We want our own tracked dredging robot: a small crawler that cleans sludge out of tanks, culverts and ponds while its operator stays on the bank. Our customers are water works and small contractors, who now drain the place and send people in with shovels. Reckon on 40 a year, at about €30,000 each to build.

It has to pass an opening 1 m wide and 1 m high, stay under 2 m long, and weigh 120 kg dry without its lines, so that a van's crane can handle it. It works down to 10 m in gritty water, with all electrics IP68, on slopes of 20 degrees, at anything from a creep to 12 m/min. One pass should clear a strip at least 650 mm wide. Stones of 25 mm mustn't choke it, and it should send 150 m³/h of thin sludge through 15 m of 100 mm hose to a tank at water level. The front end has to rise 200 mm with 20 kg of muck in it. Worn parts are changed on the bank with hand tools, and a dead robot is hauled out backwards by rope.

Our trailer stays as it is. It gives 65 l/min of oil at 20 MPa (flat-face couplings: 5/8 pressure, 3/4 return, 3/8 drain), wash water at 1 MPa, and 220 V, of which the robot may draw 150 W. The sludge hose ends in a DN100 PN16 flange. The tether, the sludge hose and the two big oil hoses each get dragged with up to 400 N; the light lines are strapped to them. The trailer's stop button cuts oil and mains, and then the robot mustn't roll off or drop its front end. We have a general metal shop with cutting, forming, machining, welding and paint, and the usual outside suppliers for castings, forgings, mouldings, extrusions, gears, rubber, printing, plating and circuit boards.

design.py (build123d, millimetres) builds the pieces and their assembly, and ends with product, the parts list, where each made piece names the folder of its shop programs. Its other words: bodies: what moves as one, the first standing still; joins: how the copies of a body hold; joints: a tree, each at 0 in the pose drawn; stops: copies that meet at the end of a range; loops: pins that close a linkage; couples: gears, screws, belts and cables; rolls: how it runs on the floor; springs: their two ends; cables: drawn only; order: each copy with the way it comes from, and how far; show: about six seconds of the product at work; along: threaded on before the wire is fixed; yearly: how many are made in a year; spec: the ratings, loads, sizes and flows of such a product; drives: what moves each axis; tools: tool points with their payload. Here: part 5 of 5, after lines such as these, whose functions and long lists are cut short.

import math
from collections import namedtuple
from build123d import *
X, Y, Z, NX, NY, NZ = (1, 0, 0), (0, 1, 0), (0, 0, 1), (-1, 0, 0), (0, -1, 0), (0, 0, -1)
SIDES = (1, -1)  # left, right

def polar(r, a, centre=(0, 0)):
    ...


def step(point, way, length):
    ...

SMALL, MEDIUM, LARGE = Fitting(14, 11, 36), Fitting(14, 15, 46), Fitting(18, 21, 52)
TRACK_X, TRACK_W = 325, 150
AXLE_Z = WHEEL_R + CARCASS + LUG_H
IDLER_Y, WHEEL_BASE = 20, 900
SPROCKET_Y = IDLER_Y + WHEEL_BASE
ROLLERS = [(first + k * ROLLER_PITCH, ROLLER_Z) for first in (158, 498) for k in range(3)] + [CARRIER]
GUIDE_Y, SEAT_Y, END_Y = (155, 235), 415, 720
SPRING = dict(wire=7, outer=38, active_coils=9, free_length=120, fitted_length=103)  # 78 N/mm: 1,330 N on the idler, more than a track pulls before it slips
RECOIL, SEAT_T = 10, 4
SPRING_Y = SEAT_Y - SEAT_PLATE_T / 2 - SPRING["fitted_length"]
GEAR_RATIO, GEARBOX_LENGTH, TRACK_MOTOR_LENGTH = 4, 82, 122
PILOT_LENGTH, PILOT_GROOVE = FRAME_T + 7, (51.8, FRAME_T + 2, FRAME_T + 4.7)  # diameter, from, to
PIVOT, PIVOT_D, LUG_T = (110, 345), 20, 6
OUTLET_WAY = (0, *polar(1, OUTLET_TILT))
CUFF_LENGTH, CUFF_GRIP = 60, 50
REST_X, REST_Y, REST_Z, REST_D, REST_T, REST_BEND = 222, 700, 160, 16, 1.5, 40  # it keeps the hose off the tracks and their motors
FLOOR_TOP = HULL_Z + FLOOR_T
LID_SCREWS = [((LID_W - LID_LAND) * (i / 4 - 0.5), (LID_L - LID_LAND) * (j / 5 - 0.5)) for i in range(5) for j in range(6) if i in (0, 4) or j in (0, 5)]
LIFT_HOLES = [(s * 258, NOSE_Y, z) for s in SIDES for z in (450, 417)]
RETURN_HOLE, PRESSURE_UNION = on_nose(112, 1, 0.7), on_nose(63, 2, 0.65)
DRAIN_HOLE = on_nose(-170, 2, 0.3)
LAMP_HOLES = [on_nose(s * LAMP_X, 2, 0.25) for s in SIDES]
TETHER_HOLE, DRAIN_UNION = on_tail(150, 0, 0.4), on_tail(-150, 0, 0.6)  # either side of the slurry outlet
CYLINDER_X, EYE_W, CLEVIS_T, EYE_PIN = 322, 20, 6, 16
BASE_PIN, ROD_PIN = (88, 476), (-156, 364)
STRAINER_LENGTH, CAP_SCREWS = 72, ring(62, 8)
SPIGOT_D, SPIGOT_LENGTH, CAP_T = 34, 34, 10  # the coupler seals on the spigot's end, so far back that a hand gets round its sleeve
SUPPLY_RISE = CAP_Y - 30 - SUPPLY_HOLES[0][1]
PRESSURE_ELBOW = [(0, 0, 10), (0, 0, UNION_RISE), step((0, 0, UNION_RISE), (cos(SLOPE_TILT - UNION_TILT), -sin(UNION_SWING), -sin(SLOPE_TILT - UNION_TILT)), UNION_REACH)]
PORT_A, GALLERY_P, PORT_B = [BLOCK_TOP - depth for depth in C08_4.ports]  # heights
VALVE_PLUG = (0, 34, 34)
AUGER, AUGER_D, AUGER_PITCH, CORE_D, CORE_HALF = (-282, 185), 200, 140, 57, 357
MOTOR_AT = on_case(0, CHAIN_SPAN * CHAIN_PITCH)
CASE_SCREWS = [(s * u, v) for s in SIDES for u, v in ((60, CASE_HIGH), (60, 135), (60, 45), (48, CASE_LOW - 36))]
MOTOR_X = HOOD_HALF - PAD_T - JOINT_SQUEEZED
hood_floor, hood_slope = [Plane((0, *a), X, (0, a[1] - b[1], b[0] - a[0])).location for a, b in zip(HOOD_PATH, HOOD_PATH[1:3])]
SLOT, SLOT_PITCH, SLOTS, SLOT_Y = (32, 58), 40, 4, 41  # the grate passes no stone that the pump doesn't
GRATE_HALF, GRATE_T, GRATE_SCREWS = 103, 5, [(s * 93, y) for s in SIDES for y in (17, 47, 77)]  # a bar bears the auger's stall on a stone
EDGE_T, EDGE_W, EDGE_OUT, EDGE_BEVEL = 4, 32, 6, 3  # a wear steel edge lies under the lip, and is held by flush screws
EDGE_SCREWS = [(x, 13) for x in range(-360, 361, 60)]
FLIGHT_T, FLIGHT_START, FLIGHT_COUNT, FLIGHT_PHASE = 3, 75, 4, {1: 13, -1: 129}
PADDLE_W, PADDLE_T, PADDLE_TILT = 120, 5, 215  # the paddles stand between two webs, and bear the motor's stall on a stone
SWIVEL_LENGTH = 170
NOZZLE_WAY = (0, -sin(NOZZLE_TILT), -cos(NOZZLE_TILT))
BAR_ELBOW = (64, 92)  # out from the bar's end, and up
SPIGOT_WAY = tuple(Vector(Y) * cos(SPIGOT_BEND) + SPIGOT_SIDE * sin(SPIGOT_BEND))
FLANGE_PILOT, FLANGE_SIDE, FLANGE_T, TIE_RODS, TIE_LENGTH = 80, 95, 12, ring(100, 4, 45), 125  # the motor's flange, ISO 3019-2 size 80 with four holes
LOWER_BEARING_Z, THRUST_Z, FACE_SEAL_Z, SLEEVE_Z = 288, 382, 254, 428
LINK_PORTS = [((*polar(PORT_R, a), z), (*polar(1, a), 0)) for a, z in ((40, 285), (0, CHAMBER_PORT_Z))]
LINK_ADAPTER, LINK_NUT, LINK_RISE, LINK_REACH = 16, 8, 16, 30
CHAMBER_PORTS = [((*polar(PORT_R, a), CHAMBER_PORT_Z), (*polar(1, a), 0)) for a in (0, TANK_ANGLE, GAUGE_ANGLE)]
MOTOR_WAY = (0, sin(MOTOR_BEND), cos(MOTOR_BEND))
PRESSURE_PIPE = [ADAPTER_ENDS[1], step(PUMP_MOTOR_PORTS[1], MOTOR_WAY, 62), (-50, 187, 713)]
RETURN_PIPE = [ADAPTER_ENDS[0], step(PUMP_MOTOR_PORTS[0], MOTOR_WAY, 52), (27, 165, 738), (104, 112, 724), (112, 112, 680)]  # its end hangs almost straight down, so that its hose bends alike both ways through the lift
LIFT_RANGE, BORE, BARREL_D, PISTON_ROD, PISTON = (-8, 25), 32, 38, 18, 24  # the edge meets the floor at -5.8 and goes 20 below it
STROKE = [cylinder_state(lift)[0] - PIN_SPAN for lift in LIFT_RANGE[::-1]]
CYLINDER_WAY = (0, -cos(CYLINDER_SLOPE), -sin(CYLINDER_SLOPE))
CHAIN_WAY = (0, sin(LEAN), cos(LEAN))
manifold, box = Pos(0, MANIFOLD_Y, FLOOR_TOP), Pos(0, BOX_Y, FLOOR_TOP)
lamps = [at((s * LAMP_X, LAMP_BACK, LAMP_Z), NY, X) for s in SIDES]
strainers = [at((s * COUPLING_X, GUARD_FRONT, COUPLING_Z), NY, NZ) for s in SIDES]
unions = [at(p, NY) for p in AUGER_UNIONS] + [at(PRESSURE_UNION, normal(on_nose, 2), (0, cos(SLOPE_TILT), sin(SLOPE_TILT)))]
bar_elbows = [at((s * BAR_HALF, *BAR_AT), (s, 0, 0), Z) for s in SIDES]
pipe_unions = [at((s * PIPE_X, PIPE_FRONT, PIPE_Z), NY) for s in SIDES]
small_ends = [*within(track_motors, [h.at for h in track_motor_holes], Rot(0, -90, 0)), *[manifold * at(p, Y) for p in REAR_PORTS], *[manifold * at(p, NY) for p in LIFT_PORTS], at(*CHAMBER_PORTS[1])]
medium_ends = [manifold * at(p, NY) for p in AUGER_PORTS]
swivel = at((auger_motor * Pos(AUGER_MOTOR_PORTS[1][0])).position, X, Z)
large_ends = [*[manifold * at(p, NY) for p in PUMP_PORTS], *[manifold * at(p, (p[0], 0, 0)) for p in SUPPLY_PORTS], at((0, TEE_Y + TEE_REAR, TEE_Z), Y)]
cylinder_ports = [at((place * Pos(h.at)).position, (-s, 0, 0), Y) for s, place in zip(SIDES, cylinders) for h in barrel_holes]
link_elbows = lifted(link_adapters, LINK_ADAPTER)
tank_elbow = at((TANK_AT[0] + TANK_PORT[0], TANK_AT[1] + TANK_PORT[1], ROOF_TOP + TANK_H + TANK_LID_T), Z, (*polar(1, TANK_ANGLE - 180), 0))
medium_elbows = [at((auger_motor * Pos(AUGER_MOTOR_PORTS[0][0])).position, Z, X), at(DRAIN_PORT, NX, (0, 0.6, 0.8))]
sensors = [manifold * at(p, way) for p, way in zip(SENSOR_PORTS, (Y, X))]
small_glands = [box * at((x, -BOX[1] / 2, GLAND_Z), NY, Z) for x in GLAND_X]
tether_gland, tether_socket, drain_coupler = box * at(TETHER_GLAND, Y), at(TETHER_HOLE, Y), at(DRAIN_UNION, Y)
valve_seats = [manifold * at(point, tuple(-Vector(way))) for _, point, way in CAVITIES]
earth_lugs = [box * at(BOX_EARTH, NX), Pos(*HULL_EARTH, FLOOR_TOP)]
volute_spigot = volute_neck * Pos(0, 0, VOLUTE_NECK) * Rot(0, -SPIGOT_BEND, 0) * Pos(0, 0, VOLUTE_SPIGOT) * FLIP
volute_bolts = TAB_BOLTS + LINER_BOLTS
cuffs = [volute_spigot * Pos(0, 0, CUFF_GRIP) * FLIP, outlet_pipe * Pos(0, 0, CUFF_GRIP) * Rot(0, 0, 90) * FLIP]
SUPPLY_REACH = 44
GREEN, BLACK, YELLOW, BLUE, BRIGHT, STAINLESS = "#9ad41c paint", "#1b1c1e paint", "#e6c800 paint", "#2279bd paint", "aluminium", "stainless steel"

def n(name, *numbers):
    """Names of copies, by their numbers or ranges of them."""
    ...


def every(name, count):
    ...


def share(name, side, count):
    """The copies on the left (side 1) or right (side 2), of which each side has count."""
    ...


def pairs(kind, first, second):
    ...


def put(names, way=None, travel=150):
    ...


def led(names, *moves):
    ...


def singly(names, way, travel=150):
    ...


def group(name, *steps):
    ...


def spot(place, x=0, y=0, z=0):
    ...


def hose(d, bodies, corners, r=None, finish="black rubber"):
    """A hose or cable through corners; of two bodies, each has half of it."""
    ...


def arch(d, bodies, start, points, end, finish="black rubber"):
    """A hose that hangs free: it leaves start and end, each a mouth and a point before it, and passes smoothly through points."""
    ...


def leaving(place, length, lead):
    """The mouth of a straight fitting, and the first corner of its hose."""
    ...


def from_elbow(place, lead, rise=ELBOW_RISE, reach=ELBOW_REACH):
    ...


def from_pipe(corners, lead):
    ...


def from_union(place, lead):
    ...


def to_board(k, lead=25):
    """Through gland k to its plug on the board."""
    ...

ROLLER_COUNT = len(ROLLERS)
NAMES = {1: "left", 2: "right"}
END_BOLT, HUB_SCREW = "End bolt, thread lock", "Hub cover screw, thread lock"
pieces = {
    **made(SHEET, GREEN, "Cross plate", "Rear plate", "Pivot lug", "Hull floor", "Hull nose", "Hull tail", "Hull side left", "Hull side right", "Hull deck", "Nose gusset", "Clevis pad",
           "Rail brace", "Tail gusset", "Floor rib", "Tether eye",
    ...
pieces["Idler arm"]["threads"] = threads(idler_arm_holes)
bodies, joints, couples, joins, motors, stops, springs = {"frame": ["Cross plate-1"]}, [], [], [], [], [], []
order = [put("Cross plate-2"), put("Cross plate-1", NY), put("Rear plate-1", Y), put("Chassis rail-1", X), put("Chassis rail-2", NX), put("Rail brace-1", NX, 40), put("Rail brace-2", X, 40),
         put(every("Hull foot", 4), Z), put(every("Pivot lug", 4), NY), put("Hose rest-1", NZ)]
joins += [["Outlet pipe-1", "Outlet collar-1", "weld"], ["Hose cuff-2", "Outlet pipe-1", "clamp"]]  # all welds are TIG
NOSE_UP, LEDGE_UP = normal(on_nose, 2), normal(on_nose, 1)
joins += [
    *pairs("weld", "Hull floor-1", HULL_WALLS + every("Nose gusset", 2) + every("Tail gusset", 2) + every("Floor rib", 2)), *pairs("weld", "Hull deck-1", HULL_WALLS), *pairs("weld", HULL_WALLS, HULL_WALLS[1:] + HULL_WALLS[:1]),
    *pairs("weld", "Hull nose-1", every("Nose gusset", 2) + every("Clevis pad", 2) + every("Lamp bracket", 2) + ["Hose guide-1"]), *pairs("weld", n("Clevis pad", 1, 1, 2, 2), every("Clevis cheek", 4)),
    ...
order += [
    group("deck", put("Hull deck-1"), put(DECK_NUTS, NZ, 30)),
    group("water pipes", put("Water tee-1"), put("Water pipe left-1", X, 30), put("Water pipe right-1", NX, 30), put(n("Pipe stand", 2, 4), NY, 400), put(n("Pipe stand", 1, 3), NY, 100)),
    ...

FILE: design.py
# Running gear, one side after the other
for side, s in zip(NAMES, SIDES):
    name, out, back = NAMES[side], (s, 0, 0), (-s, 0, 0)

    def one(piece):
        return f"{piece}-{side}"

    def some(piece, count):
        return share(piece, side, count)

    def hinge(body, y, z, on="frame"):
        return {"name": body, "type": "hinge", "on": on, "moves": body, "at": (s * TRACK_X, y, z), "axis": X}

    rims, sprocket_rim = some("Wheel rim", 2), f"Wheel rim-{4 + side}"
    bodies[f"{name} sprocket"] = [*map(one, ("Drive shaft", "Drive shaft nut", "Drive key", "Sprocket", "Sprocket hub", "Sprocket web", "Hub cover", "Gearbox carrier")), sprocket_rim,
                                  *some("Taper bearing cone", 2), *some("Sprocket screw", 6), *some(HUB_SCREW, 10)]
    bodies[f"{name} motor"] = [one("Gearbox sun"), one("Track motor shaft")]
    bodies[f"{name} idler"] = [one("Idler axle"), *rims, *some("Idler hub", 2), *some("Idler web", 2), *some("Idler screw", 2), *some("Idler sleeve", 2), *some("Bearing 6004 inner ring", 2)]
    arm, stop_nut, seat = f"{name} tensioner", one("Lock nut M12"), one("Spring bulkhead")
    bodies[arm] = [*map(one, ("Idler arm", "Tension rod", "Tension nut", "Spring seat", "Stop screw")), stop_nut, *some("Bearing 6004 outer ring", 2), *some("Idler seal", 2)]
    joints += [hinge(f"{name} sprocket", SPROCKET_Y, AXLE_Z), hinge(f"{name} motor", SPROCKET_Y, AXLE_Z),
               {"name": arm, "type": "slide", "on": "frame", "moves": arm, "at": (s * TRACK_X, GUIDE_Y[0], AXLE_Z), "axis": Y, "range": (0, RECOIL)}, hinge(f"{name} idler", IDLER_Y, AXLE_Z, arm)]
    stops += [{"joint": arm, "at": 0, "between": [stop_nut, seat]}, {"joint": arm, "at": RECOIL, "between": [one("Spring seat"), seat]}]
    springs.append({"copy": one("Track spring"), "from": [arm, (s * TRACK_X, SPRING_Y, AXLE_Z)], "to": ["frame", (s * TRACK_X, SPRING_Y + SPRING["fitted_length"], AXLE_Z)]})
    couples += [{"follows": f"{name} motor", "drive": f"{name} sprocket", "ratio": GEAR_RATIO, "between": [one("Gearbox sun"), one("Gearbox carrier")], "unit": True},
                {"follows": f"{name} idler", "drive": f"{name} sprocket", "between": [rims[0], sprocket_rim], "belt": one("Rubber track")}]
    motors.append({"joint": f"{name} sprocket", "by": [one("Track motor"), one("Track motor shaft")], "rated": 150, "peak": 160, "speed": 120})  # the peak is what the motor's relief valves let it give
    for k, centre in enumerate(ROLLERS):
        number, body = (side - 1) * ROLLER_COUNT + k + 1, f"{name} roller {k + 1}"
        seals = n("Roller seal", number, number + 2 * ROLLER_COUNT)
        bodies[body] = [f"{piece}-{number}" for piece in ("Roller", "Bearing 6902 outer ring", "Bearing 6001 outer ring")] + seals
        joints.append(hinge(body, *centre))
        couples.append({"follows": body, "drive": f"{name} sprocket", "between": [bodies[body][0], sprocket_rim], "belt": one("Rubber track")})
        joins += pairs("press", bodies[body][0], bodies[body][1:]) + pairs("press", f"Roller axle-{number}", f"Bearing 6902 inner ring-{number}")
        order.append(group(body, put(f"Roller-{number}"), put([f"Bearing 6902 {part} ring-{number}" for part in ("outer", "inner")], back, 30), put(seals[0], back, 20),
                           put([f"Bearing 6001 {part} ring-{number}" for part in ("outer", "inner")], out, 30), put(seals[1], out, 20), put(f"Roller axle-{number}", back, 170),
                           put(f"Roller collar-{number}", out, 20), put(f"Roller screw-{number}", out, 25)))
    idler_bearings = [list(rings) for rings in zip(some("Bearing 6004 outer ring", 2), some("Bearing 6004 inner ring", 2))]
    bulkheads = [*some("Guide bulkhead", 2), seat, one("End bulkhead")]
    joins += [*pairs("weld", one("Chassis rail"), ["Cross plate-1", "Cross plate-2", "Rear plate-1", *some("Pivot lug", 2), *some("Hull foot", 2), one("Rail brace"), "Hose rest-1"]),
              *pairs("weld", some("Frame shelf", 2), [one("Roller bearer"), one("Carrier lug")]),
              *pairs("weld", one("Rail brace"), ["Cross plate-2", "Rear plate-1"]), *pairs("weld", some("Hull foot", 2)[0], some("Pivot lug", 2)),
              *pairs("weld", one("Frame plate"), some("Frame shelf", 2) + bulkheads), *[join for shelf in some("Frame shelf", 2) for join in pairs("weld", shelf, bulkheads)],
              *pairs("weld", some("Idler web", 2), some("Idler hub", 2)), *pairs("weld", some("Idler web", 2), rims), *pairs("weld", one("Sprocket web"), sprocket_rim),
              *pairs("press", one("Idler arm"), some("Bearing 6004 outer ring", 2) + some("Idler seal", 2)), *pairs("press", one("Drive housing"), [*some("Taper bearing cup", 2), one("Drive seal")])]
    order += [
        group(f"{name} frame", put(one("Frame plate")), put(bulkheads, out), put(some("Frame shelf", 2)[0], NZ), put(some("Frame shelf", 2)[1], Z),
              put(one("Roller bearer"), NZ), put(one("Carrier lug"), Z)),
        put(f"@{name} frame", out), put(some("Frame bolt", 6), out, 200), put(some("Frame nut", 6), back, 30), put(one("Anode"), back, 40), put(one("Anode nut"), out, 40),
        group(f"{name} gear motor", put([one("Gearbox housing"), one("Gearbox carrier"), one("Gearbox sun")]), put([one("Track motor"), one("Track motor shaft")], back, 60),
              put(some("Track motor screw", 2), back, 150), put(some("Small hose end", 2), NY, 40), put(one("Pilot O-ring"), out, 20)),
        led(f"@{name} gear motor", (-(PILOT_LENGTH + 2) * s, 0, 0), (0, 0, -200)),
        group(f"{name} final drive", put(one("Drive housing")), put([some("Taper bearing cup", 2)[1], some("Taper bearing cone", 2)[1]], out, 40), put(one("Drive seal"), out, 20),
              put([some("Taper bearing cup", 2)[0], some("Taper bearing cone", 2)[0]], back, 40), put(one("Drive shaft"), out, 120), put(one("Drive shaft nut"), back, 70), put(one("Drive key"), Y, 60),
              put(one("Grease nipple"), Y, 30)),
        put(f"@{name} final drive", out, 200), put(some("Drive screw", 6), out, 200), put(one("Sprocket"), out), put(one("Sprocket hub"), out),
        group(f"{name} support wheel", put(one("Sprocket web")), put(sprocket_rim, out, 50)), put(f"@{name} support wheel", out), put(some("Sprocket screw", 6), out, 90),
        put(one("Hub cover"), out, 40), put(some(HUB_SCREW, 10), out, 40),
        *[put(f"@{name} roller {k + 1}", out, 200) for k in range(ROLLER_COUNT)], put(some("Axle nut", ROLLER_COUNT), back, 40),
        *[group(f"{name} wheel {k}", put(web), put(hub, way, 50), put(rim, way, 50)) for k, (web, hub, rim, way) in enumerate(zip(some("Idler web", 2), some("Idler hub", 2), rims, (out, back)))],
        group(f"{name} idler", put(one("Idler arm")), put(idler_bearings[0], out, 40), put(one("Idler axle"), back, 90), put(idler_bearings[1], back, 60),
              *[put(some(piece, 2)[k], way, 50) for piece in ("Idler seal", "Idler sleeve") for k, way in enumerate((out, back))],
              put(f"@{name} wheel 0", out, 60), put(f"@{name} wheel 1", back, 60), put(some("Idler screw", 2)[0], out, 50), put(some("Idler screw", 2)[1], back, 50),
              put(one("Tension rod"), Y, 40), put(one("Tension nut"), Y, 180)),
        group(f"{name} spring", put(one("Spring seat")), put(one("Track spring"), Y, 100)), put(f"@{name} spring", out), put(f"@{name} idler", NY, 450), led(stop_nut, (0, 45, 0), (120 * s, 0, 0)),
        put(one("Stop screw"), out, 80), put(one("Side plate"), out, 40), put(some("Side plate screw", 8), out, 40)]
# The track is endless: it goes on from the side, with the idler let back and the outer wheels and the sprocket taken off
order.append({"put": every("Rubber track", 2), "in_place": "wound"})

# Pump, head and cylinders
AUGER_WELDMENT = ["Auger tube-1", *every("Auger plug", 2), *every("Paddle", 2), *every("Paddle web", 2), *every("Flight right hand", FLIGHT_COUNT), *every("Flight left hand", FLIGHT_COUNT)]
HOOD_LUGS = every("Hood lug left", 2) + every("Hood lug right", 2)
CHEEKS = ["Hood cheek left-1", "Hood cheek right-1"]
VOLUTE_BOLTS, VOLUTE_NUTS = [every(name, len(volute_bolts)) for name in ("Volute bolt", "Volute nut")]
GRATE_BOLTS, GRATE_NUTS = [every(name, len(GRATE_SCREWS)) for name in ("Grate screw", "Grate nut")]
EDGE_FASTENERS = every("Edge screw", len(EDGE_SCREWS))
CYLINDER_FITTINGS = {1: every("Small elbow", 2), 2: ["Accumulator-1", "Small elbow-3"]}
bodies.update({
    "head": [*[f"{piece}-1" for piece in ("Hood shell", "Hood roof", "Duct floor", "Suction grate", "Cutting edge", "Tank wall", "Tank lid", "Roller chain", "Motor pad", "Auger motor", "Spray bar", "Suction liner", "Volute", "Seal housing",
                                          "Face seal seat", "Chamber O-ring", "Oil chamber", "Pump lantern", "Pump motor", "Pressure pipe", "Return pipe", "Oil gauge",
                                          "Volute top", "Volute neck", "Volute spigot", "Chamber seal", "Motor gasket", "Tank elbow")],
             *[name for piece in ("Lift arm", "Arm boss", "Duct side", "Auger housing", "Auger seal", "Case gasket", "Case ring", "Case wall", "Case cover", "Bar clamp", "Set screw", "Bar elbow", "Medium elbow",
                                  "Thrust bearing outer ring", "Housing gasket", "Port adapter", "Hood rib", "Pump tab", "Link adapter", "Link elbow") for name in every(piece, 2)],
             *[name for piece in ("Pivot bush", "Auger motor screw", "Motor washer", "Nozzle", "Clamp screw", "Roof nut", "Chamber screw", "Tie rod", "Tie nut", "Volute screw") for name in every(piece, 4)],
             *CHEEKS, *HOOD_LUGS, *every("Housing bolt", 8), *every("Bearing 6205 outer ring", 3), *every("Case bolt", 2 * len(CASE_SCREWS)), "Hose cuff-1", *VOLUTE_BOLTS, *VOLUTE_NUTS,
             *n("Eye pin", 3, 4), *n("End washer", 5, 6), *n(END_BOLT, 5, 6), "Small hose end-13", "Motor swivel-1", *EDGE_FASTENERS, *GRATE_BOLTS, *GRATE_NUTS, *n("Anode", 3, 4), *n("Anode nut", 3, 4)],
    "auger": [*AUGER_WELDMENT, "Idle stub-1", "Drive stub-1", "Stub key-1", "Chain wheel-1", *every("Cross bolt", 2), *every("Cross nut", 2), *every("Bearing 6205 inner ring", 2), *n("End washer", 7, 8), *n(END_BOLT, 7, 8)],
    "auger motor": ["Auger motor shaft-1", "Chain wheel-2", "End washer-9", f"{END_BOLT}-9"],
    "impeller": ["Pump shaft-1", "Impeller-1", "Face seal head-1", "Bearing 6205 inner ring-3", "Pump shaft nut-1", "Drive sleeve-1", "Pump motor shaft-1", "End washer-10", f"{END_BOLT}-10",
                 *every("Pump key", 2), *every("Thrust bearing inner ring", 2)],
    **{f"{name} barrel": [f"Cylinder barrel-{side}", *CYLINDER_FITTINGS[side]] for side, name in NAMES.items()},
    **{f"{name} rod": [f"Cylinder rod-{side}"] for side, name in NAMES.items()}})
joints += [
    {"name": "lift", "type": "hinge", "on": "frame", "moves": "head", "at": (0, *PIVOT), "axis": NX, "range": LIFT_RANGE},
    {"name": "auger", "type": "hinge", "on": "head", "moves": "auger", "at": (0, *AUGER), "axis": X},
    {"name": "auger motor", "type": "hinge", "on": "head", "moves": "auger motor", "at": (-MOTOR_X, *MOTOR_AT), "axis": X},
    {"name": "impeller", "type": "hinge", "on": "head", "moves": "impeller", "at": (0, 0, THRUST_Z), "axis": Z},
    *[{"name": f"{name} barrel", "type": "hinge", "on": "frame", "moves": f"{name} barrel", "at": (s * CYLINDER_X, *BASE_PIN), "axis": NX} for s, name in zip(SIDES, NAMES.values())],
    *[{"name": f"{name} rod", "type": "slide", "on": f"{name} barrel", "moves": f"{name} rod", "at": (s * CYLINDER_X, *BASE_PIN), "axis": CYLINDER_WAY, "range": STROKE} for s, name in zip(SIDES, NAMES.values())]]
couples.append({"follows": "auger motor", "drive": "auger", "between": ["Chain wheel-1", "Chain wheel-2"], "belt": "Roller chain-1"})
# Both cylinders lift, each with 8.8 kN on a lever of 0.12 m, and their counterbalance valves hold the head; the left one is named for the two
motors += [{"joint": "lift", "by": ["Cylinder barrel-1", "Cylinder rod-1"], "rated": 2100, "peak": 2100, "speed": 8},
           {"joint": "auger", "by": ["Auger motor-1", "Auger motor shaft-1"], "rated": 260, "peak": 260, "speed": 720},
           {"joint": "impeller", "by": ["Pump motor-1", "Pump motor shaft-1"], "rated": 58, "peak": 60, "speed": 12000}]
joins += [
    *pairs("weld", "Hood shell-1", ["Hood roof-1", *CHEEKS, *HOOD_LUGS, *every("Lift arm", 2), *every("Hood rib", 2), *every("Pump tab", 2)]), *pairs("weld", every("Hood rib", 2), n("Pump tab", 2, 1)),
    *pairs("weld", "Hood roof-1", ["Tank wall-1", *CHEEKS, *HOOD_LUGS, *every("Lift arm", 2)]), *pairs("weld", "Tank wall-1", "Tank lid-1"), *pairs("weld", every("Lift arm", 2), every("Arm boss", 2)),
    *[join for plate in ("Suction liner-1", "Suction grate-1") for join in pairs("weld", plate, ["Duct floor-1", *every("Duct side", 2)])],
    *pairs("weld", "Duct floor-1", every("Duct side", 2)), ["Suction liner-1", "Suction grate-1", "weld"],
    *pairs("weld", "Volute-1", ["Volute top-1", "Volute neck-1"]), ["Volute neck-1", "Volute spigot-1", "weld"], ["Motor pad-1", CHEEKS[1], "weld"], *[join for web in every("Paddle web", 2) for join in pairs("weld", web, every("Paddle", 2))],
    *pairs("weld", AUGER_WELDMENT[0], AUGER_WELDMENT[1:]), *pairs("weld", every("Case wall", 2), every("Case ring", 2)), *pairs("weld", every("Case wall", 2), every("Case cover", 2)),
    *pairs("press", "Hood roof-1", every("Roof nut", 4)), *pairs("press", n("Arm boss", 1, 1, 2, 2), every("Pivot bush", 4)), *pairs("press", every("Auger housing", 2), every("Auger seal", 2)),
    *pairs("press", every("Auger housing", 2), every("Bearing 6205 outer ring", 2)), ["Seal housing-1", "Face seal seat-1", "press"], ["Oil chamber-1", "Chamber seal-1", "press"],
    *pairs("press", "Pump shaft-1", ["Bearing 6205 inner ring-3", "Face seal head-1"]), ["Hose cuff-1", "Volute spigot-1", "clamp"]]
order += [
    group("seal housing", put("Seal housing-1"), put("Face seal seat-1", Z, 120), put("Chamber O-ring-1", Z, 20)),
    group("bend", put("Volute neck-1"), put("Volute spigot-1", SPIGOT_WAY)), group("volute", put("Volute-1"), put("@bend", Y), put("Volute top-1", Z)),
    group("pump", put("Oil chamber-1"), put("Chamber seal-1", NZ, 50), *[put([f"Thrust bearing outer ring-{k}", f"Thrust bearing inner ring-{k}"], Z, 50) for k in (1, 2)], put("Pump shaft-1", NZ),
          put("Pump shaft nut-1", Z, 70), put(["Bearing 6205 inner ring-3", "Bearing 6205 outer ring-3"], NZ), put("Face seal head-1", NZ), put("@seal housing", NZ, 170), put(every("Chamber screw", 4), Z, 100),
          put(every("Pump key", 2), X, 80), put("Drive sleeve-1", Z, 60), put("Pump lantern-1", Z, 100), put(every("Tie rod", 4), Z), put(["Pump motor-1", "Pump motor shaft-1"], Z, 60),
          *[led(f"Tie nut-{k + 1}", (0, 0, 17), (2 * x, 0, 0)) for k, (x, _) in enumerate(TIE_RODS)],
          put("@volute", NZ), put(every("Volute screw", 4), NZ), put("Impeller-1", NZ), put("End washer-10", NZ), put(f"{END_BOLT}-10", NZ), put(every("Port adapter", 2), MOTOR_WAY, 20),
          put("Pressure pipe-1", MOTOR_WAY, 20), put("Return pipe-1", MOTOR_WAY, 20), put("Medium elbow-2", NX, 40), put("Oil gauge-1", CHAMBER_PORTS[2][1], 40),
          *[put(f"{piece}-{k + 1}", way, 20) for piece in ("Link adapter", "Link elbow") for k, (_, way) in enumerate(LINK_PORTS)],
          put("Small hose end-13", CHAMBER_PORTS[1][1], 40)),
    group("auger", put("Auger tube-1"), put("Paddle-1", (0, *polar(1, PADDLE_TILT))), put("Paddle-2", (0, *polar(-1, PADDLE_TILT))), put("Paddle web-1", X, 400), put("Paddle web-2", NX, 400),
          *singly(every("Flight right hand", FLIGHT_COUNT), X, 400), *singly(every("Flight left hand", FLIGHT_COUNT), NX, 400), put("Auger plug-1", X, 50), put("Auger plug-2", NX, 50)),
    *[group(f"{name} case", put(f"Case wall-{side}"), put(f"Case ring-{side}", (-s, 0, 0), 30), put(f"Case cover-{side}", (s, 0, 0), 30)) for s, (side, name) in zip(SIDES, NAMES.items())],
    *[group(f"{name} auger housing", put(f"Auger housing-{side}"), put(f"Auger seal-{side}", (s, 0, 0), 50), put(f"Housing gasket-{side}", (-s, 0, 0), 50))
      for s, (side, name) in zip(SIDES, NAMES.items())],
    group("spray bar", put("Spray bar-1"), put("Bar clamp-1", X, 200), put("Bar clamp-2", NX, 200), put(every("Set screw", 2), NZ, 30), put(every("Nozzle", 4), NOZZLE_WAY, 30), put("Bar elbow-1", X, 30), put("Bar elbow-2", NX, 30)),
    group("chain drive", put(every("Chain wheel", 2)), {"put": ["Roller chain-1"], "in_place": "wound"}),  # laid round the wheels and closed with its link
    group("suction box", put("Suction liner-1"), put("Duct floor-1", NZ), put("Duct side-1", X), put("Duct side-2", NX), put("Suction grate-1", NY)),
    group("roof", put("Hood roof-1"), put(every("Roof nut", 4), NZ, 30)),
    group("head", put("Hood shell-1"), put(every("Hood rib", 2), Y, 300), put(every("Pump tab", 2), Y), put("@roof", Z), put(every("Lift arm", 2), Y, 300),
          put("Arm boss-1", X, 250), put("Arm boss-2", NX, 250), put(HOOD_LUGS, (0, 1, 1)), put(CHEEKS[0], X), put(CHEEKS[1], NX), put("Motor pad-1", Z), put("Tank wall-1", Z), put("Tank lid-1", Z),
          put(n("Pivot bush", 1, 4), NX, 40), put(n("Pivot bush", 2, 3), X, 40), put("Anode-3", NX, 40), put("Anode-4", X, 40), put("Anode nut-3", X, 40), put("Anode nut-4", NX, 40),
          put("Cutting edge-1", NZ, 40), put(EDGE_FASTENERS, Plane(hood_floor).z_dir, 40), put("@suction box", Y, 300), put(GRATE_BOLTS, Plane(hood_slope).z_dir, 60), put(GRATE_NUTS, -Plane(hood_slope).z_dir, 40),
          put("@left auger housing", X, 60), put("@right auger housing", NX, 60), *[led(share("Housing bolt", side, 4), (-60 * s, 0, 0), (0, -300, 0)) for s, side in zip(SIDES, NAMES)],
          put("@auger", (0, -1, -0.06), 300), put("Idle stub-1", X), put("Drive stub-1", NX),
          *[led(name, step((0, 0, 0), CHAIN_WAY, 74), (0, -300, 0)) for name in every("Cross bolt", 2)],
          *[led(f"Cross nut-{side}", step((0, 0, 0), CHAIN_WAY, -30), (31 * s, 0, 0), (0, -300, 0)) for s, side in zip(SIDES, NAMES)],
          put(["Bearing 6205 inner ring-1", "Bearing 6205 outer ring-1"], X, 70), put(["Bearing 6205 inner ring-2", "Bearing 6205 outer ring-2"], NX, 70), put("End washer-7", X, 30), put(f"{END_BOLT}-7", X, 40),
          led("Stub key-1", step((0, 0, 0), CHAIN_WAY, 5), (-60, 0, 0)), put("Motor gasket-1", Z), led(["Auger motor-1", "Auger motor shaft-1"], (50, 0, 0), (0, 0, 150)), put(every("Motor washer", 4), NX, 30), put(every("Auger motor screw", 4), NX, 60),
          put("@chain drive", NX, 60), put(n("End washer", 8, 9), NX, 30), put(n(END_BOLT, 8, 9), NX, 40), put("Medium elbow-1", Z), put("Motor swivel-1", X, 30), put("Tank elbow-1", Z),
          put("Case gasket-1", X, 70), put("Case gasket-2", NX, 70), put("@left case", X, 70), put("@right case", NX, 70),
          *[led(n("Case bolt", *[len(CASE_SCREWS) * (side - 1) + k for k in numbers]), (-14 * s, 0, 0), *moves) for s, side in zip(SIDES, NAMES)
            for numbers, moves in (((1, 5), [(0, 0, 150)]), ((2,), [(0, 100, 0)]), ((3,), [(0, 0, 50), (0, -250, 0)]), ((4, 6, 7, 8), [(0, -250, 0)]))],
          put("@spray bar", Z), put(every("Clamp screw", 4), Z, 60),
          put("@pump", Y, 300), put(VOLUTE_BOLTS, NZ, 140), put(VOLUTE_NUTS, Z, 25)),
    put("@head", NY, 500), put("Pivot pin-1", X, 200), put("Pivot pin-2", NX, 200), put("End washer-1", NX, 20), put("End washer-2", X, 20), put(f"{END_BOLT}-1", NX, 30), put(f"{END_BOLT}-2", X, 30),
    *[move for s, side in zip(SIDES, NAMES) for move in (
        put([f"Cylinder barrel-{side}", f"Cylinder rod-{side}"], Z, 300), put(CYLINDER_FITTINGS[side], (-s, 0, 0), 30), put(f"Eye pin-{side}", (s, 0, 0), 120), put(f"End washer-{side + 2}", (-s, 0, 0), 20),
        put(f"{END_BOLT}-{side + 2}", (-s, 0, 0), 30), put(f"Eye pin-{side + 2}", (-s, 0, 0), 60), put(f"End washer-{side + 4}", Z, 100), led(f"{END_BOLT}-{side + 4}", (18 * s, 0, 0), (0, 0, 100)))],
    led("Hose cuff-1", step((0, 0, 0), SPIGOT_WAY, CUFF_LENGTH), (0, 150, 0), (0, 0, -360)), led("Hose cuff-2", step((0, 0, 0), OUTLET_WAY, -CUFF_GRIP - 2), (0, 0, -110), (0, 300, 0)),  # the cuffs come with the slurry hose
    put(every("Pipe union", 2), NY), put("Lid gasket-1", Z), put("Lid-1", Z), put(every("Lid bolt", len(LID_SCREWS)), Z)]

# Supplies. The shore station holds the oil pump with its relief valve, the contactor, the 30 mA earth-leakage switch and the stop button;
# the button takes oil and mains away, and all valves spring to their centres.
#   Oil, 20 MPa and 65 l/min, under the 21 MPa that aluminium valve bodies are rated for: left coupler (5/8), strainer, pump valve and reducing valve; gallery T, strainer, right coupler (3/4).
#     Pump motor, 40 l/min: pump valve, which opens and shuts on a ramp; pressure and return through the nose; its case drains through a hose of its own to the tail's coupler (3/8).
#       At 58 N m the impeller turns at 1,900 r/min, and gives 200 m3/h of slurry 12 m of head, of which the suction takes 4.
#     Gallery P, 16 MPa. Track motors, 4 l/min each: left and right valves, two hoses each; the closed centres hold the robot on a slope, and the motors' relief valves open at 6 MPa, 160 N m at the sprocket.
#       Auger motor, 16 l/min: auger valve, two hoses through the nose; it stalls at 260 N m, and the board reverses it when the pressure in its feeding line rises.
#       Cylinders: lift valve, two hoses each. Their counterbalance valves carry the head, which asks 2 MPa, and trap no more than 7 MPa at the stroke's end; 1.2 MPa in the lowering line opens them.
#       That line is held to 2 MPa, 0.75 kN on the lip, and the accumulator cushions it; at the valve's centre it is open to T, so the counterbalance valves shut and a stone can lift the head.
#   220 V AC, 1 A: tether, held by its grip on the tail's eye; socket, lead to the power supply, earth to the box's lug, and a strap from the box to the hull. The tether also holds the RS-485 pair, to J11.
#   24 V DC, 10 A: power supply to J10. The board switches nine valve coils of 0.8 A (J3 to J7) and two lamps of 0.9 A (J1, J9).
#   5 V, 0.1 A: the board's regulator, for the controller, oil pressure (J2), oil temperature (J8), tilt (J12) and the leak probe (J13).
#   Jetting water: tee, side pipes, arched hoses, spray bar. Slurry: grate, suction box, volute, corrugated 100 mm sand hose (0.2 MPa, 1.07 m between its cuffs, bent to 380 at the least), outlet pipe and flange.
#   The DN13 oil hoses are of the compact kind (ISO 18752, 21 MPa, least bend radius 70); the pump's pressure hose lies in a slanting loop, 0.53 m long, that keeps 80 through the lift.
#   The pump's return hose slides in its guide, and the hoses of its drain and of the cylinders in their grommets.
CABLE, LARGE_BEND, RETURN_MOUTH = 6, 70, step(RETURN_HOLE, LEDGE_UP, 20)
TETHER_CROSSES = 862  # its lead runs across the hull ahead of the tail's gussets
VALVE_PLUGS = [valve_seats[k] * Pos(*VALVE_PLUG) for k in (1, 2, 0, 3, 5)]  # right, auger, lift, left, pump: J3 to J7
TRACK_RUNS = [(51, [(s * 184, 606, z), (s * 184, y, z), (s * 184, y, AXLE_Z)], y) for s in SIDES for y, z in ((805, FLOOR_TOP + PORT_A), (785, FLOOR_TOP + PORT_B))]  # lead, corners, and where each comes down
LIFT_RUNS = [(40, [(-10, 375, 530), (170, 375, 530), (258, 300, 450)]), (52, [(-10, 385, 495), (170, 385, 495), (258, 290, 417)]),
             (36, [(-258, 591, 488), (-258, 300, 450)]), (36, [(-280, 591, 462), (-258, 300, 417)])]
cables = [
    *[arch(22, ["head", "frame"], from_elbow(elbow, 10, *BAR_ELBOW), [(s * 422, -296, 500), (s * 390, -160, 562)], leaving(union, 55, 10))
      for s, elbow, union in zip(SIDES, bar_elbows, pipe_unions)],
    arch(112, ["head", *["frame"] * 8], leaving(cuffs[0], CUFF_LENGTH, 10),
         [(-29, 332, 252), (-94, 448, 252), (-133, 578, 234), (-137, REST_Y, REST_Z + REST_D / 2 + 57), (-111, 836, 237), (-62, 963, 278), (-17, 1071, 346)], leaving(cuffs[1], CUFF_LENGTH, 10)),
    arch(22, ["head", *["frame"] * 5], from_pipe(PRESSURE_PIPE, 10), [(-85, 355, 731), (-36, 424, 716), (40, 422, 679), (82, 354, 647)], from_pipe([spot(unions[2], *p) for p in PRESSURE_ELBOW], 10)),
    arch(22, ["head", "frame"], from_pipe(RETURN_PIPE, 10), [], [RETURN_MOUTH, step(RETURN_MOUTH, LEDGE_UP, 10)]),
    arch(MEDIUM.hose, ["head", "head", "head", "frame", "frame", "frame"], from_elbow(medium_elbows[1], 10), [(-71, 72, 666), (-71, 112, 704), (-88, 172, 700), (-150, 196, 620)], [DRAIN_HOLE, step(DRAIN_HOLE, NOSE_UP, 10)]),
    hose(MEDIUM.hose, "frame", [DRAIN_HOLE, step(DRAIN_HOLE, NOSE_UP, -50), (-205, 400, 530), (-205, 620, 530), *from_union(drain_coupler, 70)[::-1]]),
    hose(MEDIUM.hose, ["head", "frame"], [*from_elbow(medium_elbows[0], 100), (-95, -60, 425), *leaving(unions[0], 50, 50)[::-1]]),
    arch(MEDIUM.hose, ["head", "head", "frame"], leaving(swivel, SWIVEL_LENGTH, 10), [(98, -172, 382), (159, -80, 359)], leaving(unions[1], 50, 10)),
    arch(SMALL.hose, ["head"], from_elbow(tank_elbow, 10), [], leaving(small_ends[12], SMALL.length, 10), STAINLESS),
    arch(SMALL.hose, ["head"], from_elbow(link_elbows[0], 10, LINK_RISE, LINK_REACH), [], from_elbow(link_elbows[1], 10, LINK_RISE, LINK_REACH)),
    *[hose(SMALL.hose, "frame", [*leaving(small_ends[4 + k], SMALL.length, lead), *corners, *leaving(small_ends[k], SMALL.length, spot(small_ends[k], z=SMALL.length)[1] - y)[::-1]]) for k, (lead, corners, y) in enumerate(TRACK_RUNS)],
    *[hose(SMALL.hose, ["frame"] * (2 * len(corners) + 5) + [f"{NAMES[k // 2 + 1]} barrel"],
           [*leaving(end, SMALL.length, lead), *corners, step(hole, Y, 30), step(hole, NY, 22), from_elbow(port, 0)[0]])
      for k, (end, (lead, corners), hole, port) in enumerate(zip(small_ends[10:12] + small_ends[8:10], LIFT_RUNS, LIFT_HOLES, cylinder_ports))],
    *[hose(MEDIUM.hose, "frame", [*leaving(end, MEDIUM.length, 60), *from_union(union, 70)[::-1]]) for end, union in zip(medium_ends, unions)],
    hose(LARGE.hose, "frame", [*leaving(large_ends[0], LARGE.length, 45), *from_union(unions[2], 45)[::-1]], LARGE_BEND),
    hose(22, "frame", [*leaving(large_ends[1], LARGE.length, 40), step(RETURN_HOLE, LEDGE_UP, -100), RETURN_MOUTH]),
    *[hose(LARGE.hose, "frame", [*from_elbow(strainer * Pos(0, 0, STRAINER_LENGTH + 30), 135, SUPPLY_RISE, SUPPLY_REACH), *leaving(end, LARGE.length, 90)[::-1]], LARGE_BEND) for strainer, end in zip(strainers, large_ends[2:])],
    *[hose(CABLE, "frame", [spot(plug), spot(plug, y=20), (*to_board(k + 2)[0][:2], spot(plug)[2] + 14 * (k == 2)), *to_board(k + 2)]) for k, plug in enumerate(VALVE_PLUGS)],
    *[hose(5, "frame", [*leaving(sensor, 44, 20), (*spot(sensor, z=64)[:2], z), (spot(small_glands[k])[0], 621, z), *to_board(k)]) for sensor, k, z in zip(sensors, (1, 7), (487, 515))],
    *[hose(CABLE, "frame", [spot(lamp, 0, -8, -10), spot(lamp, 0, -8, -32), step(hole, NOSE_UP, 36), step(hole, NOSE_UP, -40), (hole[0], 621, 500), (spot(small_glands[k])[0], 621, 500), *to_board(k)])
      for lamp, hole, k in zip(lamps, LAMP_HOLES, (8, 0))],
    hose(4, "frame", [spot(earth_lugs[0], 6, 0, 2), spot(earth_lugs[0], 24, 0, 2), spot(earth_lugs[1], 0, -22, 2), spot(earth_lugs[1], 0, -6, 2)], finish="yellow plastic"),
    hose(10, "frame", [spot(tether_socket, z=-7), (TETHER_HOLE[0], TETHER_CROSSES, TETHER_HOLE[2]), (spot(tether_gland)[0], TETHER_CROSSES, spot(tether_gland)[2]), spot(tether_gland, z=-9)]),
    *[hose(2, "frame", [spot(box, *p) for p in corners], finish=f"{colour} plastic") for colour, corners in (
        ("brown", [(-38, 58, 29), (-38, 42, 29), (0.5, 42, 29)]), ("blue", [(-40, 58, 26), (-40, 34, 26), (0.5, 34, 26)]), ("yellow", [(-42, 58, 29), (-42, 50, 29), (-72, 50, 29), (-86, 50, 15)]),
        ("white", [(-42, 58, 31), (-42, 20, 31), (-42, 2, 25)]), ("red", [(60, 10.5, 36), (60, 0, 36), (60, 0, 25)]), ("black", [(65, 10.5, 36), (65, 0, 36), (65, 0, 25)]),
        ("grey", [(-72, 14, 23), (-72, 1, 25)]), ("grey", [(-22, 1, 25), (-22, 18, 25), (-22, 18, 5)]))]]

flows = [
    {"of": "water", "bar": 1.5, "in": spot(hood_slope, SLOT_PITCH / 2, SLOT_Y, -GRATE_T / 2), "out": spot(volute_spigot, z=5), "bore": 30},
    {"of": "oil", "bar": 200, "in": spot(strainers[0], z=-SPIGOT_LENGTH - 58), "out": spot(strainers[0], SUPPLY_REACH - 3, 0, STRAINER_LENGTH + 30 + SUPPLY_RISE), "bore": 4}]

product = {
    "name": "Compact tracked dredging robot",
    "yearly": 40,
    "pieces": pieces,
    "bodies": bodies,
    "joins": joins,
    "joints": joints,
    "stops": stops,
    "springs": springs,
    "loops": [{"between": [f"{name} rod", "head"], "at": (s * CYLINDER_X, *ROD_PIN), "axis": X} for s, name in zip(SIDES, NAMES.values())],
    "couples": couples,
    "drives": motors,
    "rolls": {"along": NY, "wheels": [[f"{name} sprocket", f"Sprocket-{side}"] for side, name in NAMES.items()]},
    "tools": [{"on": "Cutting edge-1", "at": spot(hood_floor, 0, -EDGE_OUT, -EDGE_T), "payload_kg": 20}],
    "cables": cables,
    "order": order,
    "show": [{"move": {"lift": LIFT_RANGE[1]}, "seconds": 1.2}, {"move": {"lift": -5.5, "auger": 360, "impeller": 720}, "seconds": 1.5},
             {"move": {"roll": 400, "auger": 1440, "impeller": 3600}, "seconds": 3, "steady": True}, {"move": {"lift": 0}, "seconds": 0.6}],
    # The hull floods; the box, the lamps, the potted coils and the sensors are each made for lasting immersion (IP68)
    "spec": {"grams": 120000, "size": [900, 1725, None], "volts": 220, "watts": 150, "ip": 68, "depth_m": 10, "use": "outdoor, wet", "flows": flows},
}
